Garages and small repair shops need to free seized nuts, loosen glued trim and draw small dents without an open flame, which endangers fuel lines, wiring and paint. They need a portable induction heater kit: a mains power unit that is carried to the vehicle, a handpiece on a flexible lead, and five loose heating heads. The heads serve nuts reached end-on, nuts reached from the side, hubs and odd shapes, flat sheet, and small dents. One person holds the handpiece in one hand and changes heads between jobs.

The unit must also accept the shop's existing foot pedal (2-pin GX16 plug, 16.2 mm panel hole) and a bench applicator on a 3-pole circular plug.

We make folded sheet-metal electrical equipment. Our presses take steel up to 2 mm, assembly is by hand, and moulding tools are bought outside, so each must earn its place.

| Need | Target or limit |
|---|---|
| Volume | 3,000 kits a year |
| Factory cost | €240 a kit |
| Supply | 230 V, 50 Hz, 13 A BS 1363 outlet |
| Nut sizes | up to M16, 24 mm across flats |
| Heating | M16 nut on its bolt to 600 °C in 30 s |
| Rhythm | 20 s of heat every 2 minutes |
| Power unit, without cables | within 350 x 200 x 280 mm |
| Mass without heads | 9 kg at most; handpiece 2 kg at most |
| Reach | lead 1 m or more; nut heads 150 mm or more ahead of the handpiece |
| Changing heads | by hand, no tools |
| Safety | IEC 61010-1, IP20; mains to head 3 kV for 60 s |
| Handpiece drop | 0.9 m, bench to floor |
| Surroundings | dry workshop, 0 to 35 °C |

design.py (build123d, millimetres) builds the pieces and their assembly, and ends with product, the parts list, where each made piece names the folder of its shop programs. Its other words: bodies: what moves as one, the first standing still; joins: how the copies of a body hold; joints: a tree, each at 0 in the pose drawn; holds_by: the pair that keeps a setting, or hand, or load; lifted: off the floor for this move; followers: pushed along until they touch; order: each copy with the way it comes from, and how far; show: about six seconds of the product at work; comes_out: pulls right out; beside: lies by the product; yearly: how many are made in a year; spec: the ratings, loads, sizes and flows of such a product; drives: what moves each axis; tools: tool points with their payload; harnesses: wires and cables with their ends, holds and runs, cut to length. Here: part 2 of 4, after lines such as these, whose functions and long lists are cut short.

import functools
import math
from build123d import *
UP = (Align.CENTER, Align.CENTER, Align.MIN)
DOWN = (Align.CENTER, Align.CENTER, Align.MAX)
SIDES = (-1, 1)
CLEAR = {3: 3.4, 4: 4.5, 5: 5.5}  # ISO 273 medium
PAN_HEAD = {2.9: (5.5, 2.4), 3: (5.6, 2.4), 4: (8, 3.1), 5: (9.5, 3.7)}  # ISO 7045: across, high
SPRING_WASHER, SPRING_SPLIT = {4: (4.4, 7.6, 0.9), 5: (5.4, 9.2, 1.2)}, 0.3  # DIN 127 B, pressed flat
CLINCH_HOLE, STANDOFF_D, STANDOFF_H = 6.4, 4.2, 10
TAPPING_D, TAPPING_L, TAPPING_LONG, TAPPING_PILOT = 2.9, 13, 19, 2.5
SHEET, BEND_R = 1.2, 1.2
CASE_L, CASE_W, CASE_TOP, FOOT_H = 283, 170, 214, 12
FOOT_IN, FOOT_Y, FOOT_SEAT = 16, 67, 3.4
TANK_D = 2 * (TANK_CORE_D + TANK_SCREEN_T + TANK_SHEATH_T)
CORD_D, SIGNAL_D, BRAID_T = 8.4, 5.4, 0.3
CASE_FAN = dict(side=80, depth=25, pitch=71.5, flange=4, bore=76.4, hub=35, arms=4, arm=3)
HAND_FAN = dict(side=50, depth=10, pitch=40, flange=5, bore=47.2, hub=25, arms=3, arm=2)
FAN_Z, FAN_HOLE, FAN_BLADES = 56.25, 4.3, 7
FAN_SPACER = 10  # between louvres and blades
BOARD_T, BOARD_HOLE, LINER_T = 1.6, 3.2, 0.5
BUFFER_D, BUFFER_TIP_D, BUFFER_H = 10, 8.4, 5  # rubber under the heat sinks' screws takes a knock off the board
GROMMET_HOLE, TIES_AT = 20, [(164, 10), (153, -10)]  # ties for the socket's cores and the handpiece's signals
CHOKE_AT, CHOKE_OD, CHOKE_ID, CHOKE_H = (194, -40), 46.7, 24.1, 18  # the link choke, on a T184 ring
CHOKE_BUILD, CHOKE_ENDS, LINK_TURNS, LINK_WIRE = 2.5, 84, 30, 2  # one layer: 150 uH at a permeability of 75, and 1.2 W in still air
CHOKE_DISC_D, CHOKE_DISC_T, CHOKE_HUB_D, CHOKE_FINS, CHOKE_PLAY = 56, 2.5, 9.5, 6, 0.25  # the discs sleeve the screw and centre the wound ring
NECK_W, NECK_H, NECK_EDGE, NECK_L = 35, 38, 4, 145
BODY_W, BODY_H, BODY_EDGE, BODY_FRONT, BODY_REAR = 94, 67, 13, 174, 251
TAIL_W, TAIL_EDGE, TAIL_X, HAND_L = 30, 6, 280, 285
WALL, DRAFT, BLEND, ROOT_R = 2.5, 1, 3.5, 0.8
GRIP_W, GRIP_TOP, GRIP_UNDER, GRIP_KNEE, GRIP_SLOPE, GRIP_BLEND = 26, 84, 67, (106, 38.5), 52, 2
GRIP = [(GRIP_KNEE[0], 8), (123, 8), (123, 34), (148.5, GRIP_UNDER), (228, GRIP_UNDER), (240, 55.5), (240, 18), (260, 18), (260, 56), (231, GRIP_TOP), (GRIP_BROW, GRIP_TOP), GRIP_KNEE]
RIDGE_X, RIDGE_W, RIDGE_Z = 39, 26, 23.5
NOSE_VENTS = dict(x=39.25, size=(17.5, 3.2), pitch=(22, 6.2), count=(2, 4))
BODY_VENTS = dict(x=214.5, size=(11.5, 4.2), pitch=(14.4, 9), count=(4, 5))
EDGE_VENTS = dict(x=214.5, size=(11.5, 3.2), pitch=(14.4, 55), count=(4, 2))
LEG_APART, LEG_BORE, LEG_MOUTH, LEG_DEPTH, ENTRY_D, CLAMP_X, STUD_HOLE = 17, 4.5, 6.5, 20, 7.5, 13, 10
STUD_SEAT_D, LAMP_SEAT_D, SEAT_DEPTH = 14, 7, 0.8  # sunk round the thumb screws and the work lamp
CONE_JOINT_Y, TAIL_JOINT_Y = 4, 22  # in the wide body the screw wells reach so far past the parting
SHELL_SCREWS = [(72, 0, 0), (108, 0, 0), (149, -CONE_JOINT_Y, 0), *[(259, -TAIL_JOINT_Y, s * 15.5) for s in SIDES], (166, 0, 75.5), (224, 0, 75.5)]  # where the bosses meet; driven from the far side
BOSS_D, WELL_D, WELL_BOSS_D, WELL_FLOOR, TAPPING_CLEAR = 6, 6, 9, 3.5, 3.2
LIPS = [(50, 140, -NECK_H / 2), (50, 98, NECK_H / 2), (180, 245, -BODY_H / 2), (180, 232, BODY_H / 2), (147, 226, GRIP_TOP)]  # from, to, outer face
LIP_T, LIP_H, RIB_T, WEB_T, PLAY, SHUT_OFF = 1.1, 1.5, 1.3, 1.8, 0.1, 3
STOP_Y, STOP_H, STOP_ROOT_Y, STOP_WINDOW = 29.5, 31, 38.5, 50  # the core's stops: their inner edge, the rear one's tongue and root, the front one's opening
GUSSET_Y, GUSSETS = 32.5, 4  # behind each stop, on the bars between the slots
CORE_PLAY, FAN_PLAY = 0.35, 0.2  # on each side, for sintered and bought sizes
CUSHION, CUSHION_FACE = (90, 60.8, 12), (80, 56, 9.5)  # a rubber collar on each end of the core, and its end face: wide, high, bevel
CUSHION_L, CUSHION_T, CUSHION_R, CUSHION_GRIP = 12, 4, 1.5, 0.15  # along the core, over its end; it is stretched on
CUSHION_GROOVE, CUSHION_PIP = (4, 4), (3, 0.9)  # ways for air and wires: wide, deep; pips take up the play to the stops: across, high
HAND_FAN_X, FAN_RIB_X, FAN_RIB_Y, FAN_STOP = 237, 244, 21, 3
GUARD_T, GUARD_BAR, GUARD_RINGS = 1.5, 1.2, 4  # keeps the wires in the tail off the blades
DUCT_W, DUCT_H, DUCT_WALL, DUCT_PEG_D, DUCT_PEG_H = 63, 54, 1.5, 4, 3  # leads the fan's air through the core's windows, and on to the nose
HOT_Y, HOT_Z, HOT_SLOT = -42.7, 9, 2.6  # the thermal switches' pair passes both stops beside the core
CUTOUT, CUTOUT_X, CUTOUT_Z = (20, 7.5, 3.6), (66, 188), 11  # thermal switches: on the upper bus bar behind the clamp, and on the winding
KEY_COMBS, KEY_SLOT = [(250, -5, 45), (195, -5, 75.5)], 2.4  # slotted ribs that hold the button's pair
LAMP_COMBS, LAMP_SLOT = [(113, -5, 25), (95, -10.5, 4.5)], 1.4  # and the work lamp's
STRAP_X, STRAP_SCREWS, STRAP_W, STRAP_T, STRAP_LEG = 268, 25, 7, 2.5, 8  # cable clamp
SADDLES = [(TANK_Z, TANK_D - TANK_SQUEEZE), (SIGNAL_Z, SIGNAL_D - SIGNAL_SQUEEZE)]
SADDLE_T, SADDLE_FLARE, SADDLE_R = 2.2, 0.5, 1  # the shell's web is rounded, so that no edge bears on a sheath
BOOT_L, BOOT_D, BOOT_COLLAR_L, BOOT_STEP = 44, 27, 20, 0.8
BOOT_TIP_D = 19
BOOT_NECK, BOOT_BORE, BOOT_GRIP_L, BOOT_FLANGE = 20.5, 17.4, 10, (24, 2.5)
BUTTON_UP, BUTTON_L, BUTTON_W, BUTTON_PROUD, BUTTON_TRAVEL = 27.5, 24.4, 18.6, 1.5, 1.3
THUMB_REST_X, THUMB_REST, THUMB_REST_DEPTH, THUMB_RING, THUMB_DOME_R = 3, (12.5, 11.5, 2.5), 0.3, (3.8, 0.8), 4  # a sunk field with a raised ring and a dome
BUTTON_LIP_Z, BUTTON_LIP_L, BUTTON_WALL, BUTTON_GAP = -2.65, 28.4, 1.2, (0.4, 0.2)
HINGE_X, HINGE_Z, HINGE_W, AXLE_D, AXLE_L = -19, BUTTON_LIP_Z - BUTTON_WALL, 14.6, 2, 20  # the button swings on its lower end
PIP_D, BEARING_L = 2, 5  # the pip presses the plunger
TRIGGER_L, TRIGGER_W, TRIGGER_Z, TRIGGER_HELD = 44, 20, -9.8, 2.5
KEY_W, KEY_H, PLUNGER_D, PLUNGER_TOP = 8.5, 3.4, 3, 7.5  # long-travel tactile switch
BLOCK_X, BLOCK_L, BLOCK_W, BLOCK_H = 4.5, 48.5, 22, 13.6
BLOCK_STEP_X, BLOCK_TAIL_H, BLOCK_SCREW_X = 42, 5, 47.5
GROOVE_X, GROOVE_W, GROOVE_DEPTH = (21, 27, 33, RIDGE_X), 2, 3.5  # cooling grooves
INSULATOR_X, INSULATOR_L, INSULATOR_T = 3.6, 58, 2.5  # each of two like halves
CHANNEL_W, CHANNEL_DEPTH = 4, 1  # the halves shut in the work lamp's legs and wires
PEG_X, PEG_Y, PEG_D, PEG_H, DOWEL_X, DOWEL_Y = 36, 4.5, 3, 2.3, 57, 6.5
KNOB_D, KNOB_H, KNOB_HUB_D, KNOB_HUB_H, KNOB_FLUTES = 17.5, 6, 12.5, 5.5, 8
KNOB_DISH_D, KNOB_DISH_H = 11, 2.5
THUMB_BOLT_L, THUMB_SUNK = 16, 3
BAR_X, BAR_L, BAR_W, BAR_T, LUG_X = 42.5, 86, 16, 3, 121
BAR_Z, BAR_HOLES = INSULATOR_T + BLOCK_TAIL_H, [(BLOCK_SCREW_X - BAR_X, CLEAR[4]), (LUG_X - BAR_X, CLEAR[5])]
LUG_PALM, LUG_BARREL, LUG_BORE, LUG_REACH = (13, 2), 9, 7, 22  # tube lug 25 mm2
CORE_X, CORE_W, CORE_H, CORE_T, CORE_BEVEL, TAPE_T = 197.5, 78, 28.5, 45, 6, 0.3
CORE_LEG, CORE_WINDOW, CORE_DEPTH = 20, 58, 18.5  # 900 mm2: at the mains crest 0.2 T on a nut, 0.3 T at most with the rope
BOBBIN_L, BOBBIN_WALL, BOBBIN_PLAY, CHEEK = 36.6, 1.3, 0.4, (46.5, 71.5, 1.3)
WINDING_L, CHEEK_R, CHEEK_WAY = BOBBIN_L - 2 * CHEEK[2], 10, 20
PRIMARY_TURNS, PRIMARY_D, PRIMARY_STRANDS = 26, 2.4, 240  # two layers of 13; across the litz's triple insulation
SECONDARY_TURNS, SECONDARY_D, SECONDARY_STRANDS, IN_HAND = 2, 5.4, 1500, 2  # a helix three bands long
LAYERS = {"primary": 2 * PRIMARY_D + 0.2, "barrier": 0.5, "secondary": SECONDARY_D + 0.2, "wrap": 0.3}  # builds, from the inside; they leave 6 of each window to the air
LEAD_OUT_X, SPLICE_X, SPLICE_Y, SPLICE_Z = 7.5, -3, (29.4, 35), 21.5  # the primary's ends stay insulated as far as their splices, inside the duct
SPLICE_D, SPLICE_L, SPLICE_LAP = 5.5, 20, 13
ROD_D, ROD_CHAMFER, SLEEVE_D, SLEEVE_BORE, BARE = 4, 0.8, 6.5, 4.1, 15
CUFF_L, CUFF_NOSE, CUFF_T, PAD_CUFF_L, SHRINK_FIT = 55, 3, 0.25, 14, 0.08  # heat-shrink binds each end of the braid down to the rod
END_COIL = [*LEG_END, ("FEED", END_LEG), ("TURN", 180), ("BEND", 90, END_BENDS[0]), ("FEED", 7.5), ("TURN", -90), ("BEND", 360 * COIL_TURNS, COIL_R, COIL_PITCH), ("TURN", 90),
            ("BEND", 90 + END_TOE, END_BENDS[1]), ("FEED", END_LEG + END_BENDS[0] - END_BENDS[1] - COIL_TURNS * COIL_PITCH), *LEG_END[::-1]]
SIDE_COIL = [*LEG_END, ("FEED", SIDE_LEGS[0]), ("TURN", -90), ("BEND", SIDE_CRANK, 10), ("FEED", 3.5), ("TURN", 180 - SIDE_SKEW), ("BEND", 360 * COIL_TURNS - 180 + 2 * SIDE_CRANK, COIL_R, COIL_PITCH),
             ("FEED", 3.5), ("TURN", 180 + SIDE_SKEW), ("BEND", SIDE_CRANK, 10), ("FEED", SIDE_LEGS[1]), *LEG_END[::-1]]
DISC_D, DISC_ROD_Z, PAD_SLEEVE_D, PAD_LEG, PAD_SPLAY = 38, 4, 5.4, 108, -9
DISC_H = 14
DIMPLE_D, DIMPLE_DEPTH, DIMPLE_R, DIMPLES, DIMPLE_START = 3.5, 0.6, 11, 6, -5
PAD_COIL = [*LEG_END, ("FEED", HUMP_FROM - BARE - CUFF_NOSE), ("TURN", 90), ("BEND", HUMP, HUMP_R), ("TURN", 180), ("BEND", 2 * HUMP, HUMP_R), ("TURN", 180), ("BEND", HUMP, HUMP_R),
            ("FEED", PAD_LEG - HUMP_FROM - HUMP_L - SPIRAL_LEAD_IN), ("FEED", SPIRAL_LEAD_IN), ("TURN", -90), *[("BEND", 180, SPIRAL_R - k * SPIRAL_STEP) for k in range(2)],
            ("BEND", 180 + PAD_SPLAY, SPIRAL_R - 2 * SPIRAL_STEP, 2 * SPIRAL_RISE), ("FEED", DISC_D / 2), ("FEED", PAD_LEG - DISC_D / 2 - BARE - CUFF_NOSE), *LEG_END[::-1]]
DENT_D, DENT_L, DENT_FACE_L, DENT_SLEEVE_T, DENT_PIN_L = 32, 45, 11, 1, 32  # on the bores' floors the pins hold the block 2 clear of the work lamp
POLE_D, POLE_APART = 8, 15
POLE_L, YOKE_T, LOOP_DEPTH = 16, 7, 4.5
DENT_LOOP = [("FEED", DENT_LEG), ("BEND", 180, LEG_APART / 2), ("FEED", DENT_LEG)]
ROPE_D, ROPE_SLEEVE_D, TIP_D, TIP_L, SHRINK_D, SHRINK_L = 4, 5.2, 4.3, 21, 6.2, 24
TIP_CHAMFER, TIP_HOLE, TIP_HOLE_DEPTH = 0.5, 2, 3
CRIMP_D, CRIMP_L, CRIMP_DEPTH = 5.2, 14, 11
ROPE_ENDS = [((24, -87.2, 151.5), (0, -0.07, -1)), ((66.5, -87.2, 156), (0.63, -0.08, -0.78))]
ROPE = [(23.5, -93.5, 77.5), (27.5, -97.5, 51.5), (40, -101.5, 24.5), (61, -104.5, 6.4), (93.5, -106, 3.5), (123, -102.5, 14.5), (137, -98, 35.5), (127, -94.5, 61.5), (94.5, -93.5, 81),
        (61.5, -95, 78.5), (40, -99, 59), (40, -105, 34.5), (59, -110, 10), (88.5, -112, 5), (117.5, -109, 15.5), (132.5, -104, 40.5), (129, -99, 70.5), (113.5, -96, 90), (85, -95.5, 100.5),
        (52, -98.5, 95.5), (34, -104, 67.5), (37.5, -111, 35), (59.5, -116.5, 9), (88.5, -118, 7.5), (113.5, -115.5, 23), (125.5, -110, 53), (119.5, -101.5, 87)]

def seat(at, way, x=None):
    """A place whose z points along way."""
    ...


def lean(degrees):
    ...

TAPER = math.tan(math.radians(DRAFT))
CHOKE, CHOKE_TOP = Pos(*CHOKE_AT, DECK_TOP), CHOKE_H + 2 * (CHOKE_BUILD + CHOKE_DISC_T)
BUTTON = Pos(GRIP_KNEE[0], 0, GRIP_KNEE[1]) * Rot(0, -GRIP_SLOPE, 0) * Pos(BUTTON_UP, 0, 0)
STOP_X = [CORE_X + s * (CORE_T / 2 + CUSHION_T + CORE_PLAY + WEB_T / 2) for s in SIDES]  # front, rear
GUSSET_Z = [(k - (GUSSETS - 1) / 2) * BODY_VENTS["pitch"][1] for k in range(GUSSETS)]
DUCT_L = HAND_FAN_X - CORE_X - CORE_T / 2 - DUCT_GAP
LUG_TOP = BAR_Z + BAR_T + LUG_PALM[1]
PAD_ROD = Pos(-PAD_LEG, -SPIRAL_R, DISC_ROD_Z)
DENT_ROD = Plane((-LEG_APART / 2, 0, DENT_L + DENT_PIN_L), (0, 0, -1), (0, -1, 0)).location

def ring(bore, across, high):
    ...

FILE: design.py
def make_choke_disc():
    reach, span = CHOKE_TOP / 2 - CHOKE_PLAY, CHOKE_ID - 2 * (CHOKE_BUILD + CHOKE_PLAY)
    with BuildPart() as disc:
        Cylinder(CHOKE_DISC_D / 2, CHOKE_DISC_T, align=UP)
        Cone(CHOKE_HUB_D / 2, CHOKE_HUB_D / 2 - reach * TAPER, reach, align=UP)
        for k in range(CHOKE_FINS // 2):  # fins, in opposite pairs
            with BuildSketch():
                Rectangle(span, WEB_T, rotation=360 * k / CHOKE_FINS)
            extrude(amount=reach - 1, taper=DRAFT)
        Cone(CLEAR[5] / 2 + reach * TAPER / 2, CLEAR[5] / 2, reach, align=UP, mode=Mode.SUBTRACT)
    return disc.part


# Handpiece shells. The common form is the near half, at -y; the mould opens along y.

def hull_section(x, wide, high, edge, inset, rake):
    """Half an octagon across the axis; rake gives an end face its draft."""
    w, h, c = wide / 2 - inset, high / 2 - inset, edge - inset * (2 - math.sqrt(2))
    top = h - (w - c) * TAPER
    corners = [Vector(x - rake * y * TAPER, y, z) for y, z in ((0, h), (c - w, top), (-w, top - c), (-w, c - top), (c - w, -top), (0, -h))]
    face = Face(Wire.make_polygon(corners))
    return face.fillet_2d(BLEND - inset, [v for v in face.vertices() if v.Y < -1])


def hull(inset):
    """Nose, neck, body and tail, so far inside the skin."""
    neck, body, tail = (NECK_W, NECK_H, NECK_EDGE), (BODY_W, BODY_H, BODY_EDGE), (TAIL_W, TAIL_W, TAIL_EDGE)
    shift = inset * math.tan(math.radians(22.5))
    rows = [(inset, neck, 1), (NECK_L + shift, neck, 0), (BODY_FRONT + shift, body, 0), (BODY_REAR - shift, body, 0), (TAIL_X - shift, tail, 0), (HAND_L - inset, tail, -1)]
    with BuildPart(mode=Mode.PRIVATE) as form:
        loft([hull_section(x, *size, inset, rake) for x, size, rake in rows], ruled=True)
        for x, radius in ((rows[0][0], BLEND - 0.5 - inset), (rows[1][0], BLEND + inset), (rows[2][0], BLEND - 0.5 - inset), (rows[3][0], BLEND - 0.5 - inset)):
            fillet([e for e in form.edges() if all(abs(v.X - x) < 0.5 for v in e.vertices()) and e.center().Y < -1], radius)
    return form.part


def grip(inset):
    """The bridge handle, so far inside the skin."""
    with BuildPart(mode=Mode.PRIVATE) as form:
        with BuildSketch(Plane.XZ):
            Polygon(*GRIP, align=None)
            if inset:
                offset(amount=-inset, kind=Kind.INTERSECTION)
        extrude(amount=GRIP_W / 2 - inset)
        draft([f for f in form.faces() if abs(f.normal_at().Y) < 0.5], Plane.XZ, DRAFT)
        fillet([e for e in form.edges() if e.center().Y < -1], BLEND - 0.5 - inset)
    return form.part


@functools.cache
def room(inset):
    return hull(inset) + grip(inset)


def drafted(x, z, long, high, start, end, angle):
    """A block that has this size at start from the parting, and grows toward end."""
    with BuildPart(mode=Mode.PRIVATE) as form:
        with BuildSketch(Plane.XZ.offset(start)):
            with Locations((x, z)):
                Rectangle(long, high)
        extrude(amount=end - start)
        draft([f for f in form.faces() if abs(f.normal_at().Y) < 0.5], Plane.XZ.offset(start), math.copysign(angle, start - end))
    return form.part


def rib(x, z, long, high, tip):
    return drafted(x, z, long, high, tip, BODY_W / 2, DRAFT / 2)


def pocket(x, z, long, high, floor):
    return drafted(x, z, long, high, floor, 0, DRAFT)


def octagon(wide, high, bevel):
    with BuildSketch(mode=Mode.PRIVATE) as outline:
        Rectangle(wide, high)
        chamfer(outline.vertices(), bevel)
    return outline.sketch


def core_outline(grown):
    """Both core halves, seen along their windows."""
    return octagon(CORE_W + 2 * grown, 2 * (CORE_H + grown), CORE_BEVEL + grown * (2 - math.sqrt(2)))


def core_stops():
    """A cross wall on gussets at each end of the core. The front one also parts the body's slots, which take air in, from the neck."""
    (front, rear), through = STOP_X, 2 * WEB_T
    with BuildPart(mode=Mode.PRIVATE) as form:
        add([rib(front, 0, WEB_T, BODY_H, PLAY), rib(rear, 0, WEB_T, BODY_H, STOP_Y)])
        add([pocket(front, 0, through, STOP_WINDOW, STOP_Y), *[pocket(rear, s * (STOP_H + BODY_H) / 2, through, BODY_H, STOP_ROOT_Y) for s in SIDES],
             *[pocket(x, HOT_Z, through, HOT_SLOT, BODY_W / 2) for x in STOP_X]], mode=Mode.SUBTRACT)
        add([rib((NECK_L + front) / 2, z, front - NECK_L, WEB_T, STOP_Y) for z in GUSSET_Z])
        add([rib((rear + STRAP_X) / 2, z, STRAP_X - rear, WEB_T, GUSSET_Y) for z in GUSSET_Z])
    return form.part


def fan_cradle():
    """A rib over and under the fan, and two rails beside and behind it."""
    fan, depth = HAND_FAN["side"] + 2 * FAN_PLAY, HAND_FAN["depth"] + GUARD_T
    with BuildPart(mode=Mode.PRIVATE) as form:
        add(rib(FAN_RIB_X, 0, RIB_T, BODY_H, FAN_RIB_Y - FAN_STOP))
        add(pocket(FAN_RIB_X, 0, 3 * RIB_T, fan - 4 * FAN_PLAY, BODY_W / 2), mode=Mode.SUBTRACT)
        with BuildPart() as rails:
            add([rib(HAND_FAN_X + depth / 2 + FAN_STOP, z, depth, RIB_T, FAN_RIB_Y) for z in GUSSET_Z[1:-1]])
            add(pocket(HAND_FAN_X, 0, 2 * (depth + FAN_PLAY), fan, fan / 2), mode=Mode.SUBTRACT)
    return form.part


def ribs():
    """What holds the terminal blocks, the bus bars, the core, the fan, the trigger board, the button and the wires."""
    through, bar = 3 * RIB_T, BAR_Z + BAR_T / 2
    (rear_leg, bridge), (front_leg, neck) = KEY_COMBS, LAMP_COMBS
    with BuildPart(mode=Mode.PRIVATE) as form:
        add([core_stops(), fan_cradle()])
        add([rib(RIDGE_X, 0, WEB_T, LEG_APART, BLOCK_W / 2 - 2), rib(BLOCK_X + 2, 0, WEB_T, NECK_H, BLOCK_W / 2 + PLAY)])  # a key in the blocks' last groove, a pad at their front
        add(rib(CUTOUT_X[0], NECK_H / 2, RIB_T, NECK_H - 2 * (BAR_Z + BAR_T + CUTOUT[2] + PLAY), LIP_H + 3 * PLAY))  # keeps the thermal switch on its bar
        add([*[rib(neck[0], s * BAR_Z, RIB_T, 2 * BLOCK_TAIL_H, BAR_W / 2 - LIP_H) for s in SIDES], rib(bridge[0], bridge[2], RIB_T, GRIP_TOP - GRIP_UNDER, PLAY),
             *[rib(x, z, GRIP_W, RIB_T, PLAY) for x, y, z in (rear_leg, front_leg)]])
        add([*[pocket(neck[0], s * bar, through, BAR_T + 2 * PLAY, BAR_W / 2 + PLAY) for s in SIDES],
             *[pocket(x, z, through, slot, slot / 2 - y) for (x, y, z), slot in ((bridge, KEY_SLOT), (neck, LAMP_SLOT))],
             *[pocket(x, z, slot, through, slot / 2 - y) for (x, y, z), slot in ((rear_leg, KEY_SLOT), (front_leg, LAMP_SLOT))]], mode=Mode.SUBTRACT)
        board_z, long, high = TRIGGER_Z + BOARD_T / 2, TRIGGER_L + 2 * PLAY, BOARD_T + 2 * PLAY
        add(BUTTON * rib(0, board_z, long + 2 * RIB_T, high + 2 * RIB_T, TRIGGER_W / 2 - TRIGGER_HELD))  # a slot round the trigger board's edge
        add(BUTTON * rib(HINGE_X, board_z / 2, BEARING_L, -board_z, TRIGGER_W / 2 - TRIGGER_HELD))  # and the bearing of the button's axle
        add(BUTTON * pocket(0, board_z, long, high, TRIGGER_W / 2 + PLAY), mode=Mode.SUBTRACT)
        with Locations(BUTTON * seat((HINGE_X, 0, HINGE_Z), (0, 1, 0))):
            Cylinder(AXLE_D / 2 + PLAY, AXLE_L + 1, mode=Mode.SUBTRACT)
        add(room(WALL - 0.5), mode=Mode.INTERSECT)
    return form.part


@functools.cache
def skin():
    """The solid half, with its two ridges."""
    with BuildPart(mode=Mode.PRIVATE) as form:
        add(hull(0))
        add(grip(0))
        fillet([e for e in form.edges(Select.NEW) if e.center().Y < -1], GRIP_BLEND)
        with BuildPart(mode=Mode.ADD) as ridges:
            with BuildSketch(Plane.XZ):
                with Locations((RIDGE_X, 0)):
                    Rectangle(3.6, 2 * RIDGE_Z)
            extrude(amount=RIDGE_W / 2)
            draft([f for f in ridges.faces() if abs(f.normal_at().Y) < 0.5], Plane.XZ, DRAFT)
            fillet(ridges.edges().group_by(Axis.Y)[0].filter_by(Axis.X), BLEND)
            fillet([e for e in ridges.edges() if e.center().Y < -1 and abs(e.center().X - RIDGE_X) > 1], 1.2)
    return form.part


def vents():
    """The slots and the legs' side entries, which narrow inward."""
    with BuildPart(mode=Mode.PRIVATE) as form:
        for field, face, deep in ((NOSE_VENTS, NECK_W / 2, 2 * WALL), (BODY_VENTS, BODY_W / 2, 2 * WALL), (EDGE_VENTS, BODY_W / 2 - 2 * WALL, 4 * WALL)):
            with BuildSketch(Plane.XZ.offset(face)):
                with Locations((field["x"], 0)), GridLocations(*field["pitch"], *field["count"]):
                    RectangleRounded(*field["size"], 1.2)
            slots = extrude(amount=-deep, mode=Mode.PRIVATE)
            add([slot.draft([f for f in slot.faces() if abs(f.normal_at().Y) < 0.5], Plane.XZ.offset(face), -SHUT_OFF) for slot in slots.solids()])
        with Locations(*[seat((CLAMP_X, -NECK_W / 2, s * LEG_APART / 2), (0, 1, 0)) for s in SIDES]):
            Cone(ENTRY_D / 2, ENTRY_D / 2 - 2 * WALL * SHUT_OFF * TAPER, 2 * WALL, align=UP)
    return form.part


def seam_openings():
    """What each shell has a half of: front entries, work lamp, thumb screws, boot and button."""
    with BuildPart(mode=Mode.PRIVATE) as form:
        with BuildSketch(Plane.YZ.offset(-0.5)):
            with GridLocations(0, LEG_APART, 1, 2):
                Circle(ENTRY_D / 2)
            Circle(5 / 2 + PLAY)
        extrude(amount=WALL + 1)
        with Locations(Plane.YZ):
            Cylinder(LAMP_SEAT_D / 2, 2 * SEAT_DEPTH)
        with Locations((CLAMP_X, 0, 0)):
            Cylinder(STUD_HOLE / 2, NECK_H + 1)
        with Locations(*[(CLAMP_X, 0, s * NECK_H / 2) for s in SIDES]):
            Cylinder(STUD_SEAT_D / 2, 2 * SEAT_DEPTH)
        with Locations(Plane.YZ.offset(HAND_L)):
            Cylinder(BOOT_NECK / 2, 2 * WALL + 1)
        with BuildSketch(Plane(BUTTON)) as window:
            Polygon(*[(a * (BUTTON_L / 2 + BUTTON_GAP[0] + (1 - abs(b)) * BUTTON_W / 2 * TAPER), b * (BUTTON_W / 2 + BUTTON_GAP[1]))
                      for a, b in ((1, -1), (1, 0), (1, 1), (-1, 1), (-1, 0), (-1, -1))], align=None)
            fillet(window.vertices().filter_by(lambda v: abs(v.Y) > 1), 2.7)
        extrude(amount=WALL + 0.4, both=True)
    return form.part


@functools.cache
def shell_form():
    with BuildPart(mode=Mode.PRIVATE) as shell:
        add(skin())
        add(room(WALL), mode=Mode.SUBTRACT)
        add(seam_openings(), mode=Mode.SUBTRACT)
        add(ribs())
        add(vents() - room(WALL), mode=Mode.SUBTRACT)
    return shell.part


def lips(play, way):
    """Tongues along the inner half of the seam, or with play their rebates."""
    with BuildPart(mode=Mode.PRIVATE) as form:
        with BuildSketch(Plane((0, 0, 0), (1, 0, 0), (0, way, 0))):
            for start, end, face in LIPS:
                with Locations(((start + end) / 2, -way * (face - math.copysign(WALL - LIP_T / 2 + play, face)))):
                    Rectangle(end - start + 4 * play, LIP_T + 4 * play)
        extrude(amount=LIP_H + 2 * play, taper=SHUT_OFF)
    return form.part


def posts(spots, d):
    """Drafted bosses, or the wells in them, from these points out through the wall."""
    reach = BODY_W / 2 + TAIL_JOINT_Y
    with BuildPart(mode=Mode.PRIVATE) as form:
        with Locations(*[seat(at, (0, -1, 0)) for at in spots]):
            Cone(d / 2, d / 2 + reach * TAPER / 2, reach, align=UP)
    return form.part


def screw_wells():
    return posts([(x, -y - WELL_FLOOR, z) for x, y, z in SHELL_SCREWS], WELL_D)


def saddle(bore, land, long):
    """The way of a clamped cable along x: a land that flares out at both ends."""
    half = [(land / 2, bore / 2), (land / 2 + SADDLE_FLARE + PLAY, bore / 2 + SADDLE_FLARE + PLAY), (long / 2, bore / 2 + SADDLE_FLARE + PLAY), (long / 2, 0)]
    with BuildPart(mode=Mode.PRIVATE) as form:
        with BuildSketch() as section:
            Polygon(*half[::-1], *[(-x, y) for x, y in half], align=None)
            fillet(section.vertices().group_by(Axis.Y)[1], SADDLE_R)
        revolve(axis=Axis.X)
    return form.part


def near_bosses():
    spots = SHELL_SCREWS + [(STRAP_X, -STRAP_LEG, s * STRAP_SCREWS / 2) for s in SIDES]
    with BuildPart(mode=Mode.PRIVATE) as bosses:
        add(rib(STRAP_X, 0, SADDLE_T + STRAP_LEG * TAPER + PLAY, BODY_H, STRAP_LEG))
        add(rib(STRAP_X, 0, SADDLE_T, STRAP_SCREWS - STRAP_W + SADDLE_FLARE, 0))  # the cables are clamped into its saddles
        add([Pos(STRAP_X, 0, z) * saddle(bore, SADDLE_T - 2 * SADDLE_FLARE, 2 * SADDLE_T) for z, bore in SADDLES], mode=Mode.SUBTRACT)
        add(posts(spots, BOSS_D))
        with Locations(*[seat(at, (0, -1, 0)) for at in spots]):  # cored down to the wall
            Cone(TAPPING_PILOT / 2, (TAPPING_PILOT - BODY_W / 2 * TAPER) / 2, BODY_W / 2, align=UP, mode=Mode.SUBTRACT)
        add(room(WALL - 0.5), mode=Mode.INTERSECT)
    return bosses.part

def far_bosses():
    spots = [(x, -y, z) for x, y, z in SHELL_SCREWS]
    with BuildPart(mode=Mode.PRIVATE) as bosses:
        add(posts(spots, WELL_BOSS_D))
        with Locations(*[seat(at, (0, -1, 0)) for at in spots]):
            Cylinder(TAPPING_CLEAR / 2, WELL_FLOOR, align=UP, mode=Mode.SUBTRACT)
        beyond = split(bisect_by=Plane.XZ, keep=Keep.BOTTOM, mode=Mode.PRIVATE)
        add(room(WALL - 0.5), mode=Mode.INTERSECT)
        add(beyond)
    return bosses.part


def make_near_shell():
    with BuildPart() as shell:
        add([shell_form(), near_bosses(), lips(0, 1)])
    return shell.part


def make_far_shell():
    with BuildPart() as shell:
        add([shell_form(), far_bosses()])
        add([lips(PLAY, -1), screw_wells()], mode=Mode.SUBTRACT)
        mirror(about=Plane.XZ, mode=Mode.REPLACE)
    return shell.part


def make_button():
    foot, stem, field = HINGE_Z, TRIGGER_Z + BOARD_T + PLUNGER_TOP, BUTTON_PROUD - THUMB_REST_DEPTH
    with BuildPart() as button:
        with BuildSketch(Plane.XY.offset(BUTTON_LIP_Z)):
            RectangleRounded(BUTTON_L, BUTTON_W, 2.5)
        extrude(amount=BUTTON_PROUD - BUTTON_LIP_Z, taper=DRAFT)
        fillet(button.edges().group_by(Axis.Z)[-1], 0.8)
        with BuildSketch(Plane.XY.offset(foot)):  # lips that rest under the wall, and the arm to the axle
            RectangleRounded(BUTTON_LIP_L, BUTTON_W, 2.5)
            Rectangle(-HINGE_X, HINGE_W, align=(Align.MAX, Align.CENTER))
        extrude(amount=BUTTON_WALL)
        with Locations(seat((HINGE_X, 0, HINGE_Z), (0, 1, 0))):
            Cylinder(AXLE_D / 2, AXLE_L)
        with BuildSketch(Plane.XY.offset(foot)):
            RectangleRounded(BUTTON_L - 2 * BUTTON_WALL, BUTTON_W - 2 * BUTTON_WALL, 1.3)
        extrude(amount=-foot, taper=DRAFT, mode=Mode.SUBTRACT)
        Cone(PIP_D / 2, PLUNGER_D / 2, -stem, align=DOWN)  # pip
        with BuildSketch(Plane((THUMB_REST_X, 0, field))):
            RectangleRounded(*THUMB_REST)
        extrude(amount=THUMB_REST_DEPTH, mode=Mode.SUBTRACT)
        with BuildPart() as relief:
            with Locations((THUMB_REST_X, 0, field - THUMB_RING[1] / 2)):
                Torus(*THUMB_RING)
            with Locations((THUMB_REST_X, 0, BUTTON_PROUD + THUMB_REST_DEPTH)):
                Sphere(THUMB_DOME_R, align=DOWN)
            split(bisect_by=Plane.XY.offset(field))
    return button.part


def boot_bore():
    """Round where the two cables part, oval where the tip grips them in their braid."""
    braid = TANK_D + 2 * BRAID_T
    with BuildPart(mode=Mode.PRIVATE) as form:
        with BuildSketch():
            SlotOverall(braid + SIGNAL_D, braid)
        extrude(amount=2 * BOOT_L)
        Cylinder(BOOT_BORE / 2, BOOT_L, align=DOWN)
        Cone(BOOT_BORE / 2, BOOT_BORE / 2 - (BOOT_L - BOOT_GRIP_L) * TAPER / 2, BOOT_L - BOOT_GRIP_L, align=UP)
    return form.part


def make_boot():
    inner, (flange, thick) = -WALL - 2 * PLAY, BOOT_FLANGE
    with BuildPart() as boot:
        with BuildSketch(Plane.XZ) as section:
            Polygon((0, inner - thick), (flange / 2, inner - thick), (flange / 2, inner), (BOOT_NECK / 2, inner), (BOOT_NECK / 2, 0), (BOOT_D / 2, 0),
                    (BOOT_D / 2 - 1, BOOT_COLLAR_L), (BOOT_D / 2 - 1 - BOOT_STEP, BOOT_COLLAR_L + BOOT_STEP), (BOOT_TIP_D / 2, BOOT_L), (0, BOOT_L), align=None)
            fillet(section.vertices().filter_by(lambda v: v.X > 1 and v.Y > 1 or v.X > BOOT_D / 2 - PLAY), 1)
        revolve(axis=Axis.Z)
        add(boot_bore(), mode=Mode.SUBTRACT)
    return boot.part


def clamp_arches():
    return [Pos(0, y) * saddle(bore, STRAP_W - 2 * (SADDLE_FLARE + PLAY), 2 * STRAP_W) for y, bore in SADDLES]


def make_cable_clamp():
    with BuildPart() as strap:
        with BuildSketch(Plane.YZ):
            Rectangle(STRAP_SCREWS + 2 * STRAP_W, 2 * STRAP_T)
            for y, bore in SADDLES:
                with Locations((y, 0)):
                    Circle(bore / 2 + STRAP_T)
        extrude(amount=STRAP_W, both=True)
        with BuildSketch():
            SlotCenterToCenter(STRAP_SCREWS, STRAP_W, rotation=90)
        extrude(amount=TANK_D, taper=DRAFT, mode=Mode.INTERSECT)
        add(clamp_arches(), mode=Mode.SUBTRACT)
        with GridLocations(0, STRAP_SCREWS, 1, 2):  # two legs reach down to the shell's short bosses
            Cone(BOSS_D / 2, BOSS_D / 2 + STRAP_LEG * TAPER, STRAP_LEG, align=DOWN)
            Cone(TAPPING_CLEAR / 2 + STRAP_LEG * TAPER / 2, TAPPING_CLEAR / 2, STRAP_LEG, align=DOWN, mode=Mode.SUBTRACT)
            Cylinder(TAPPING_CLEAR / 2, STRAP_T, align=UP, mode=Mode.SUBTRACT)
    return strap.part


# Coil clamp and output path

def make_terminal_block():
    floor, top = INSULATOR_T, INSULATOR_T + BLOCK_H
    with BuildPart() as block:
        with BuildSketch(Plane.XZ):
            Polygon((BLOCK_X, floor), (BLOCK_X + BLOCK_L, floor), (BLOCK_X + BLOCK_L, BAR_Z), (BLOCK_STEP_X, BAR_Z), (BLOCK_STEP_X, top), (BLOCK_X, top), align=None)
        extrude(amount=BLOCK_W / 2, both=True)
        with Locations(*[(x, s * BLOCK_W / 2, floor) for x in GROOVE_X for s in SIDES]):
            Box(GROOVE_W, 2 * GROOVE_DEPTH, BLOCK_H, align=UP, mode=Mode.SUBTRACT)
        with Locations(seat((BLOCK_X, 0, LEG_APART / 2), (-1, 0, 0))):
            CounterSinkHole(LEG_BORE / 2, LEG_MOUTH / 2, LEG_DEPTH, 90)
        with Locations(*[seat((CLAMP_X, s * BLOCK_W / 2, LEG_APART / 2), (0, s, 0)) for s in SIDES]):
            CounterSinkHole(LEG_BORE / 2, LEG_MOUTH / 2, BLOCK_W / 2, 90)
        with Locations((CLAMP_X, 0, floor)):  # M5, tapped through
            Cylinder(5 / 2, BLOCK_H, align=UP, mode=Mode.SUBTRACT)
        with Locations((BLOCK_SCREW_X, 0, floor)):  # M4, tapped through
            Cylinder(4 / 2, BLOCK_TAIL_H, align=UP, mode=Mode.SUBTRACT)
        with Locations(*[(PEG_X, s * PEG_Y, floor) for s in SIDES]):  # for the insulator's pegs
            Cylinder(PEG_D / 2, BLOCK_H, align=UP, mode=Mode.SUBTRACT)
    return block.part


def make_insulator():
    with BuildPart() as plate:
        with BuildSketch(Plane.XY.offset(-INSULATOR_T)):
            with Locations((INSULATOR_X + INSULATOR_L / 2, 0)):
                RectangleRounded(INSULATOR_L, BLOCK_W, 1.5)
            with Locations(*[(RIDGE_X, s * BLOCK_W / 2) for s in SIDES]):  # for the shells' keys
                Rectangle(GROOVE_W + 2 * PLAY, 2 * GROOVE_DEPTH, mode=Mode.SUBTRACT)
        extrude(amount=INSULATOR_T)
        with Locations((INSULATOR_X, 0, 0)):  # half of the work lamp's channel
            Box(INSULATOR_L, CHANNEL_W, CHANNEL_DEPTH, align=(Align.MIN, Align.CENTER, Align.MAX), mode=Mode.SUBTRACT)
        draft([f for f in plate.faces() if abs(f.normal_at().Z) < 0.5], Plane.XY.offset(-INSULATOR_T), DRAFT)
        with Locations(*[(PEG_X, s * PEG_Y, -INSULATOR_T - PEG_H) for s in SIDES], (DOWEL_X, DOWEL_Y, 0)):  # two pegs for its block, one for the other half
            Cylinder(PEG_D / 2 - PLAY, PEG_H, align=UP)
        with Locations((DOWEL_X, -DOWEL_Y, 0)):
            Hole(PEG_D / 2)
        chamfer(plate.edges().group_by(Axis.Z)[0] + plate.edges().group_by(Axis.Z)[-1], 0.4)
    return plate.part


def make_thumb_knob():
    top = KNOB_HUB_H + KNOB_H
    with BuildPart() as knob:
        with BuildSketch(Plane.XY.offset(KNOB_HUB_H)) as rim:
            Circle(KNOB_D / 2)
            with PolarLocations(KNOB_D / 2 + 0.4, KNOB_FLUTES, start_angle=180 / KNOB_FLUTES):
                Circle(1.9, mode=Mode.SUBTRACT)
            fillet(rim.vertices(), 0.8)
        with BuildSketch(Plane.XY.offset(top)):
            add(rim.sketch_local.scale(0.99))
        loft(ruled=True)
        Cone(KNOB_HUB_D / 2 - 0.3, KNOB_HUB_D / 2, KNOB_HUB_H, align=UP)
        with Locations((0, 0, top)):  # dished top
            Cone(KNOB_DISH_D / 2 - 1, KNOB_DISH_D / 2, KNOB_DISH_H, align=DOWN, mode=Mode.SUBTRACT)
        fillet([e for e in knob.edges() if e.is_closed and 1 < e.center().Z < top - 1], ROOT_R)
        Cylinder(CLEAR[5] / 2 + PLAY, THUMB_SUNK, align=UP, mode=Mode.SUBTRACT)  # the tool's sleeve keeps the thread free
        add(Pos(0, 0, THUMB_SUNK) * make_thumb_bolt(), mode=Mode.SUBTRACT)
    return knob.part


def make_bus_bar():
    with BuildPart() as bar:
        with BuildSketch():
            Rectangle(BAR_L, BAR_W, align=(Align.MIN, Align.CENTER))
            for x, d in BAR_HOLES:
                with Locations((x, 0)):
                    Circle(d / 2, mode=Mode.SUBTRACT)
        extrude(amount=BAR_T)
    return bar.part


# Transformer: z down its leg, y toward the fan

def make_core_half():
    with BuildPart() as core:
        with BuildSketch(Plane.XZ) as outline:
            add(core_outline(0))
            split(bisect_by=Plane.ZX)
            with GridLocations((CORE_WINDOW + CORE_LEG) / 2, 0, 2, 1):
                Rectangle((CORE_WINDOW - CORE_LEG) / 2, CORE_DEPTH, align=(Align.CENTER, Align.MIN), mode=Mode.SUBTRACT)
            fillet(outline.vertices().filter_by(lambda v: v.Y > 1), 0.5)
        extrude(amount=CORE_T / 2, both=True)
    return core.part


def make_core_tape():
    with BuildPart() as tape:
        with BuildSketch():
            add(core_outline(TAPE_T))
            add(core_outline(0), mode=Mode.SUBTRACT)
        extrude(amount=CORE_T / 2, both=True)
    return tape.part


def former(build):
    """The outline so far outside the bobbin's tube."""
    grow = 2 * (BOBBIN_PLAY + BOBBIN_WALL + build)
    with BuildSketch(mode=Mode.PRIVATE) as outline:
        RectangleRounded(CORE_LEG + grow, CORE_T + grow, BOBBIN_WALL + build)
    return outline.sketch


def under(layer):
    """The build that lies under a layer."""
    return sum(list(LAYERS.values())[:list(LAYERS).index(layer)])


def face_y(build):
    """How far the winding's front and rear lie from the leg's middle, at this build."""
    return CORE_T / 2 + BOBBIN_PLAY + BOBBIN_WALL + build


def bobbin_bore(s):
    """One half of the bore: it widens toward the end."""
    with BuildPart(mode=Mode.PRIVATE) as bore:
        with BuildSketch(Plane((0, 0, s * BOBBIN_L / 2), (1, 0, 0), (0, 0, -s))):
            Rectangle(CORE_LEG + 2.5 * BOBBIN_PLAY, CORE_T + 2.5 * BOBBIN_PLAY)
        extrude(amount=BOBBIN_L / 2, taper=DRAFT / 2)
    return bore.part


def make_bobbin():
    with BuildPart() as bobbin:
        with BuildSketch() as tube:  # one jaw's half
            Trapezoid(CORE_LEG + 2 * (BOBBIN_PLAY + BOBBIN_WALL), face_y(0), 90 - DRAFT / 2, rotation=180, align=(Align.CENTER, Align.MIN))
            fillet(tube.vertices().group_by(Axis.Y)[0], BOBBIN_WALL)
        extrude(amount=BOBBIN_L / 2, both=True)
        with BuildSketch(Plane.XY.offset(-BOBBIN_L / 2), Plane.XY.offset(WINDING_L / 2)) as cheek:
            Trapezoid(CHEEK[0], CHEEK[1] / 2, 90 - DRAFT, rotation=180, align=(Align.CENTER, Align.MIN))
            fillet(cheek.vertices().group_by(Axis.Y)[0], CHEEK_R)
        extrude(amount=CHEEK[2])
        draft([f for f in bobbin.faces().filter_by(Axis.Z) if abs(f.center().Z) < WINDING_L / 2 + PLAY], Plane.XZ, DRAFT / 2)
        mirror(about=Plane.XZ)
        with Locations((0, CHEEK[1] / 2, WINDING_L / 2)):  # the primary's way out
            Box(CHEEK_WAY, CHEEK[1] - 2 * face_y(0), CHEEK[2], align=UP, mode=Mode.SUBTRACT)
        add([bobbin_bore(s) for s in SIDES], mode=Mode.SUBTRACT)
    return bobbin.part


def cushion_room():
    """What the cushion leaves free: the core's end, and a window that takes the windings and the duct's rim."""
    with BuildPart(mode=Mode.PRIVATE) as form:
        extrude(core_outline(TAPE_T - CUSHION_GRIP), amount=-CUSHION_L)
        with BuildSketch():
            RectangleRounded(DUCT_W, DUCT_H, 2 * DUCT_WALL)
        extrude(amount=CUSHION_T)
    return form.part


def make_core_cushion():
    (groove, deep), (pip, high), pitch = CUSHION_GROOVE, CUSHION_PIP, BODY_VENTS["pitch"][1]
    with BuildPart() as cushion:
        for z, size in ((-CUSHION_L, CUSHION), (0, CUSHION), (CUSHION_T, CUSHION_FACE)):
            with BuildSketch(Plane.XY.offset(z)) as section:
                add(octagon(*size))
                fillet(section.vertices(), CUSHION_R)
                with GridLocations(size[0], pitch, 2, GUSSETS - 1):
                    RectangleRounded(2 * deep, groove, CUSHION_R, mode=Mode.SUBTRACT)
        loft(ruled=True)
        add(cushion_room(), mode=Mode.SUBTRACT)
        with Locations((0, 0, CUSHION_T)), GridLocations((CUSHION_FACE[0] + DUCT_W) / 2, pitch, 2, GUSSETS):
            Cone(pip / 2, pip / 2 - high, high, align=UP)
    return cushion.part


def wound(layer):
    with BuildPart() as tube:
        extrude(former(under(layer) + LAYERS[layer]), amount=WINDING_L / 2, both=True)
        extrude(former(under(layer)), amount=WINDING_L / 2, both=True, mode=Mode.SUBTRACT)
    return tube.part


def make_primary_winding():
    with BuildPart() as winding:
        add(wound("primary"))
        for layer, y in zip((0.25, 0.75), SPLICE_Y):  # start and finish, both on the rear face
            bend = Edge.make_spline([(LEAD_OUT_X, face_y(layer * LAYERS["primary"]), WINDING_L / 2), (SPLICE_X, y, SPLICE_Z)], [(0, 0, 1), (-1, 0, 0)])
            add(strand([bend, Edge.make_line(bend @ 1, (SPLICE_X - SPLICE_LAP, y, SPLICE_Z))], PRIMARY_D))
    return winding.part


def make_winding_barrier():
    return wound("barrier")


def make_winding_wrap():
    with BuildPart() as wrap:
        add(wound("wrap"))
        add(make_secondary_winding(), mode=Mode.SUBTRACT)  # slit round the secondary's ends
    return wrap.part


def make_secondary_winding():
    band, front, mouth = IN_HAND * SECONDARY_D, face_y(under("wrap")), CORE_X - LUG_X - LUG_REACH
    with BuildPart() as winding:
        add(wound("secondary"))
        for s in SIDES:  # start and finish, both on the front face: the litz itself runs on, and is gathered into its lug
            with BuildSketch(Plane.XZ.offset(front + 1), mode=Mode.PRIVATE) as flat:
                with Locations((0, s * band)):
                    Ellipse(SECONDARY_D / 2, band / 2)
            with BuildSketch(Plane.XZ.offset(mouth), mode=Mode.PRIVATE) as crimped:
                with Locations((0, s * (LUG_TOP - LUG_BARREL / 2))):
                    Circle(LUG_BORE / 2)
            extrude(flat.sketch, amount=-2)
            loft([flat.sketch, crimped.sketch])
            extrude(crimped.sketch, amount=10)
    return winding.part


def duct_room():
    """What the duct leaves free: its inside, the fan's mouth, and notches for the tank's cores and the core's rear stops."""
    with BuildPart(mode=Mode.PRIVATE) as form:
        with BuildSketch():
            RectangleRounded(DUCT_W - 2 * DUCT_WALL, DUCT_H - 2 * DUCT_WALL, DUCT_WALL)
        extrude(amount=DUCT_L - DUCT_WALL, taper=DRAFT)
        fillet(form.edges().group_by(Axis.Z)[-1], ROOT_R)
        Cylinder(HAND_FAN["bore"] / 2, DUCT_L, align=UP)
        with BuildSketch(Plane((-DUCT_W / 2, -SPLICE_Z, 0))):
            Rectangle(4 * DUCT_WALL + SPLICE_D, SPLICE_D)
        extrude(amount=DUCT_L - DUCT_WALL - ROOT_R / 2, taper=DRAFT)
        with BuildSketch():
            Rectangle(DUCT_W + 2 * DUCT_WALL, STOP_H + 2 * FAN_PLAY)
        extrude(amount=STOP_X[1] + WEB_T / 2 + PLAY - HAND_FAN_X + DUCT_L, taper=DRAFT)
    return form.part


def make_air_duct():
    with BuildPart() as duct:
        with BuildSketch():
            RectangleRounded(DUCT_W, DUCT_H, 2 * DUCT_WALL)
        extrude(amount=DUCT_L, taper=DRAFT)
        fillet(duct.edges().group_by(Axis.Z)[-1], DUCT_WALL)
        with Locations((0, 0, DUCT_L)), GridLocations(HAND_FAN["pitch"], HAND_FAN["pitch"], 2, 2):  # pegs for the fan
            Cone(DUCT_PEG_D / 2, DUCT_PEG_D / 2 - PLAY, DUCT_PEG_H, align=UP)
        add(duct_room(), mode=Mode.SUBTRACT)
    return duct.part


# Inductors

def rod_line(moves):
    """The centre line of a bent rod, an edge for each feed and bend. It starts along x and first bends toward y."""
    at, way, side, edges = Vector(), Vector(1, 0, 0), Vector(0, 1, 0), []
    for move, size, *more in moves:
        if move == "TURN":
            side = side.rotate(Axis((0, 0, 0), way), size)
            continue
        if move == "FEED":
            edges.append(Edge.make_line(at, at + way * size))
        else:
            radius, pitch = (*more, 0)[:2]
            axis, steps = Axis((0, 0, 0), way.cross(side)), round(size / 22.5) if pitch else 2
            points = [at + (side - side.rotate(axis, size * k / steps)) * radius + axis.direction * (pitch * size * k / steps / 360) for k in range(steps + 1)]
            edges.append(Edge.make_spline(points, [way, way.rotate(axis, size)], scale=False) if pitch else Edge.make_three_point_arc(*points))
            way, side = way.rotate(axis, size), side.rotate(axis, size)
        at = edges[-1] @ 1
    return edges


def strand(edges, d, bore=0):
    """A rod or a sleeve along a centre line."""
    with BuildPart() as part:
        with BuildSketch(Plane(edges[0] @ 0, z_dir=edges[0] % 0)):
            Circle(d / 2)
            if bore:
                Circle(bore / 2, mode=Mode.SUBTRACT)
        sweep(path=Wire(edges))
    return part.part


def inductor(moves):
    """A bent rod, both ends chamfered to find the clamp's bores."""
    with BuildPart() as rod:
        add(strand(rod_line(moves), ROD_D))
        chamfer(rod.faces().filter_by(GeomType.PLANE).edges(), ROD_CHAMFER)
    return rod.part


def cuff(sleeve, long):
    """Heat-shrink as shrunk: its nose grips the rod, the rest the sleeve."""
    rod, braid = (ROD_D - SHRINK_FIT) / 2, (sleeve - SHRINK_FIT) / 2
    inside = [(rod, 0), (rod, 1), (braid, CUFF_NOSE), (braid, long)]
    with BuildPart() as tube:
        with BuildSketch(Plane.XZ):
            Polygon(*[(r + CUFF_T, z) for r, z in inside], *inside[::-1], align=None)
        revolve(axis=Axis.Z)
    return tube.part


def cuff_seats(moves):
    """Where a rod's two bare ends stop, looking along its legs."""
    first, *between, last = rod_line(moves)
    return [seat(first @ 1, first % 1), seat(last @ 0, -(last % 0))]


def make_end_coil():
    return inductor(END_COIL)


def make_end_coil_sleeve():
    return strand(rod_line(END_COIL)[2:-2], SLEEVE_D, SLEEVE_BORE)


def make_side_coil():
    return inductor(SIDE_COIL)


def make_side_coil_sleeve():
    return strand(rod_line(SIDE_COIL)[2:-2], SLEEVE_D, SLEEVE_BORE)


def make_pad_spiral():
    return inductor(PAD_COIL)


def make_pad_outer_sleeve():
    return strand(rod_line(PAD_COIL)[2:7], PAD_SLEEVE_D, SLEEVE_BORE)


def make_pad_inner_sleeve():
    return strand(rod_line(PAD_COIL)[-3:-2], PAD_SLEEVE_D, SLEEVE_BORE)


def make_pad_disc():
    with BuildPart() as disc:
        Cone(DISC_D / 2 - DISC_H * TAPER, DISC_D / 2, DISC_H, align=UP)
        fillet(disc.edges().filter_by(GeomType.CIRCLE), 1)
        with BuildSketch(Plane.XY.offset(DISC_H)):  # shallow dimples; the last two run together
            Circle(DIMPLE_D / 2)
            with PolarLocations(DIMPLE_R, DIMPLES - 2, DIMPLE_START, 360 - 720 / DIMPLES):
                Circle(DIMPLE_D / 2)
            with BuildLine(mode=Mode.PRIVATE):
                arc = CenterArc((0, 0), DIMPLE_R, DIMPLE_START - 720 / DIMPLES, 360 / DIMPLES)
            SlotArc(arc, DIMPLE_D)
        extrude(amount=-DIMPLE_DEPTH, mode=Mode.SUBTRACT)
        add(PAD_ROD * make_pad_spiral(), mode=Mode.SUBTRACT)
    return disc.part


def make_dent_loop():
    return inductor(DENT_LOOP)


def make_dent_core():
    with BuildPart() as core:
        with GridLocations(0, POLE_APART, 1, 2):
            Cylinder(POLE_D / 2, POLE_L, align=UP)
        with BuildSketch(Plane.XY.offset(POLE_L)):  # yoke
            SlotCenterToCenter(POLE_APART, POLE_D, rotation=90)
        extrude(amount=YOKE_T)
    return core.part


def make_dent_body():
    with BuildPart() as body:
        Cylinder(DENT_D / 2, DENT_FACE_L, align=UP)
        fillet(body.edges().group_by(Axis.Z)[0], 1.5)
        Cylinder(DENT_D / 2 - DENT_SLEEVE_T - PLAY / 2, DENT_L, align=UP)
        add([make_dent_core(), DENT_ROD * make_dent_loop()], mode=Mode.SUBTRACT)
    return body.part


def make_dent_sleeve():
    return ring(DENT_D - 2 * DENT_SLEEVE_T, DENT_D, DENT_L - DENT_FACE_L)


def rope_line(start):
    (a, way_a), (b, way_b) = ((Vector(at), Vector(way).normalized()) for at, way in ROPE_ENDS)
    stiff = TIP_L + SHRINK_L
    loops = Edge.make_spline([a + way_a * stiff, *map(Vector, ROPE), b + way_b * stiff], [way_a, -way_b], scale=False)
    return [Edge.make_line(a + way_a * start, loops @ 0), loops, Edge.make_line(loops @ 1, b + way_b * start)]


def make_rope():
    return strand(rope_line(TIP_L + CRIMP_L - CRIMP_DEPTH), ROPE_D)


def make_rope_sleeve():
    return strand(rope_line(TIP_L + CRIMP_L), ROPE_SLEEVE_D, ROPE_D + PLAY)


def make_rope_tip():
    with BuildPart() as tip:
        Cylinder(TIP_D / 2, TIP_L, align=UP)
        chamfer(tip.edges().group_by(Axis.Z)[0], TIP_CHAMFER)
        Cylinder(TIP_HOLE / 2, TIP_HOLE_DEPTH, align=UP, mode=Mode.SUBTRACT)
        with Locations((0, 0, TIP_L + CRIMP_L)):  # crimp barrel
            Cylinder(CRIMP_D / 2, CRIMP_L, align=DOWN)
            Cylinder(ROPE_D / 2, CRIMP_DEPTH, align=DOWN, mode=Mode.SUBTRACT)
    return tip.part


def make_shrink_tube():
    return ring(CRIMP_D - SHRINK_FIT, SHRINK_D, SHRINK_L)


# Standard parts

@functools.cache
def pan_screw(d, length, head=None):
    """ISO 7045, unless another head is given; at 2.9, a screw for plastics."""
    across, high = head or PAN_HEAD[d]
    tip, point = (0.1 * d, 0.8 * d) if d == TAPPING_D else (0.38 * d, 0.12 * d)
    with BuildPart() as screw:
        with BuildSketch(Plane.XZ):
            with BuildLine():
                Polyline((0.3 * across, high), (0, high), (0, -length), (tip, -length), (d / 2, point - length), (d / 2, 0), (across / 2, 0), (across / 2, 0.45 * high))
                RadiusArc((across / 2, 0.45 * high), (0.3 * across, high), -0.35 * across)
            make_face()
        revolve(axis=Axis.Z)
        for plane in (Plane.XZ, Plane.YZ):  # cross recess
            with BuildSketch(plane):
                Polygon((-0.07 * across, 0.4 * high), (0.07 * across, 0.4 * high), (0.27 * across, high), (-0.27 * across, high), align=None)
            extrude(amount=0.06 * across, both=True, mode=Mode.SUBTRACT)
    return screw.part


@functools.cache
def hexagon(flats, high, bore=0):
    with BuildPart() as part:
        Cylinder(0.58 * flats, high, align=UP)
        chamfer(part.edges().filter_by(GeomType.CIRCLE), min(0.06 * flats, high / 4))
        with BuildSketch():
            RegularPolygon(flats / 2, 6, major_radius=False)
            if bore:
                Circle(bore / 2, mode=Mode.SUBTRACT)
        extrude(amount=high, mode=Mode.INTERSECT)
    return part.part


def split_ring(bore, across, thick):
    with BuildPart() as washer:
        add(ring(bore, across, thick))
        with Locations(Pos(across / 2, 0, thick / 2) * Rot(30, 0, 0)):
            Box(across / 2, SPRING_SPLIT, 4 * thick, mode=Mode.SUBTRACT)
    return washer.part


def make_lug_screw():  # ISO 7380 M5 x 12
    with BuildPart() as screw:
        with BuildSketch(Plane.XZ):
            with BuildLine():
                Polyline((1.9, 2.75), (0, 2.75), (0, -12), (1.9, -12), (2.5, -11.4), (2.5, 0), (4.75, 0), (4.75, 0.4))
                RadiusArc((4.75, 0.4), (1.9, 2.75), -4.5)
            make_face()
        revolve(axis=Axis.Z)
        with BuildSketch(Plane.XY.offset(2.75)):
            RegularPolygon(3 / 2, 6, major_radius=False)
        extrude(amount=-1.6, mode=Mode.SUBTRACT)
    return screw.part


def make_thumb_bolt():  # ISO 4017 M5
    with BuildPart() as bolt:
        Cylinder(5 / 2, THUMB_BOLT_L, align=DOWN)
        chamfer(bolt.edges().group_by(Axis.Z)[0], 0.6)
        add(hexagon(8, 3.5))
    return bolt.part


def make_clinch_nut():  # M5
    with BuildPart() as nut:
        Cylinder(8.7 / 2, 2, align=UP)
        Cylinder(CLINCH_HOLE / 2, 0.9, align=DOWN)
        Hole(5 / 2)
    return nut.part


def make_earth_stud():  # M4
    with BuildPart() as stud:
        Cylinder(4 / 2, 12, align=UP)
        chamfer(stud.edges().group_by(Axis.Z)[-1], 0.45)
    return stud.part


def make_foot():
    with BuildPart() as foot:
        Cone(17 / 2, 20 / 2, FOOT_H, align=DOWN)
        fillet(foot.edges().group_by(Axis.Z)[0], 1.3)
        with Locations(seat((0, 0, -FOOT_H), (0, 0, -1))):
            CounterBoreHole(4.3 / 2, 9 / 2, FOOT_H - FOOT_SEAT)
    return foot.part


def make_sink_buffer():
    with BuildPart() as buffer:
        Cone(BUFFER_TIP_D / 2, BUFFER_D / 2, BUFFER_H, align=DOWN)
    return buffer.part


def make_grommet():
    with BuildPart() as grommet:
        with Locations((0, 0, 1), (0, 0, -SHEET - 1)):
            Cylinder(24 / 2, 2)
        fillet(grommet.edges().filter_by(GeomType.CIRCLE), 0.8)
        Cylinder(GROMMET_HOLE / 2, SHEET, align=DOWN)
        Hole(15 / 2)
    return grommet.part


# Units as sold

def fan_frame(side, depth, pitch, flange, bore, hub, arms, arm):
    """The air leaves past the struts, at z = 0."""
    with BuildPart() as frame:
        with BuildSketch(Plane.XY, Plane.XY.offset(depth - flange)):
            RectangleRounded(side, side, (side - pitch) * 0.42)
            with GridLocations(pitch, pitch, 2, 2):
                Circle(FAN_HOLE / 2, mode=Mode.SUBTRACT)
        extrude(amount=flange)
        Cylinder(side / 2 - 0.2, depth, align=UP)
        Cylinder(bore / 2, depth, align=UP, mode=Mode.SUBTRACT)
        Cylinder(hub / 2, arm, align=UP)  # the motor's base
        with PolarLocations((bore + hub) / 4, arms, start_angle=-90):
            Box((bore - hub) / 2 + 1, 4, arm, align=UP)
    return frame.part


def make_fan_spacer():
    side, pitch = CASE_FAN["side"], CASE_FAN["pitch"]
    with BuildPart() as spacer:
        with BuildSketch():
            RectangleRounded(side, side, (side - pitch) * 0.42)
            Circle(CASE_FAN["bore"] / 2, mode=Mode.SUBTRACT)
            with GridLocations(pitch, pitch, 2, 2):
                Circle(FAN_HOLE / 2, mode=Mode.SUBTRACT)
        extrude(amount=FAN_SPACER)
    return spacer.part


def make_fan_guard():
    side, pitch, bore = HAND_FAN["side"], HAND_FAN["pitch"], HAND_FAN["bore"]
    with BuildPart() as guard:
        with BuildSketch():
            RectangleRounded(side, side, (side - pitch) * 0.42)
            Circle(bore / 2, mode=Mode.SUBTRACT)
            for k in range(GUARD_RINGS, 0, -1):
                Circle(k * bore / 2 / (GUARD_RINGS + 1) + GUARD_BAR)
                Circle(k * bore / 2 / (GUARD_RINGS + 1), mode=Mode.SUBTRACT)
            for s in SIDES:
                Rectangle(side, GUARD_BAR, rotation=45 * s)
        extrude(amount=GUARD_T)
        with GridLocations(pitch, pitch, 2, 2):
            Cylinder(FAN_HOLE / 2, DUCT_PEG_H, align=DOWN)
    return guard.part

def fan_rotor(side, depth, bore, hub, arm, **frame):
    low, high = arm + 0.4, depth - 0.5
    tip = bore / 2 - 0.012 * side - 0.1
    with BuildPart() as blade:
        for r, angle in ((hub / 2 - 0.6, 48), (tip + 2, 28)):
            s, c = lean(angle)
            half = 0.47 * (high - low - 0.8) / s
            with BuildSketch(Plane((r, 0, (low + high) / 2), (0, c, s), (1, 0, 0))):
                with BuildLine():
                    ThreePointArc((-half, 0), (0, half * 0.14 + 0.5 + side / 150), (half, 0))
                    ThreePointArc((half, 0), (0, half * 0.14), (-half, 0))
                make_face()
        loft()
        with Locations((0, 0, low)):
            Cylinder(tip, high - low, align=UP, mode=Mode.INTERSECT)
    with BuildPart() as rotor:
        with Locations((0, 0, low)):
            Cylinder(hub / 2, high - low, align=UP)
        fillet(rotor.edges().group_by(Axis.Z)[-1], hub * 0.04)
        with PolarLocations(0, FAN_BLADES):
            add(blade.part)
    return rotor.part


def rocker_housing(rim, cut, depth, tab, tabs, tilt):
    with BuildPart() as housing:
        Box(*rim, align=UP)
        fillet(housing.edges().filter_by(Axis.Z), 1)
        chamfer(housing.edges().group_by(Axis.Z)[-1], 0.5)
        Box(cut[0] - 0.3, cut[1] - 0.3, depth, align=DOWN)
        with BuildSketch(Plane.XZ):  # snap wedges
            Polygon((cut[0] / 2 - 0.2, -0.8), (cut[0] / 2 - 0.2, -0.65 * depth), (cut[0] / 2 + 0.55, -2.9), align=None)
            mirror(about=Plane.YZ)
        extrude(amount=0.22 * cut[1], both=True)
        with Locations((0, 0, -2.5 - rim[0] / 10)):  # well for the rocker
            Box(cut[0] - 2.3, cut[1] - 1.7, rim[0], align=UP, mode=Mode.SUBTRACT)
        with Locations((0, 0, rim[2] / 2)):
            Cylinder(0.65, cut[1] - 0.8, rotation=(90, 0, 0), mode=Mode.SUBTRACT)
        with Locations(*[(x, y, -depth) for x, y in tabs]):
            Box(0.8, *tab, align=DOWN)
    return housing.part
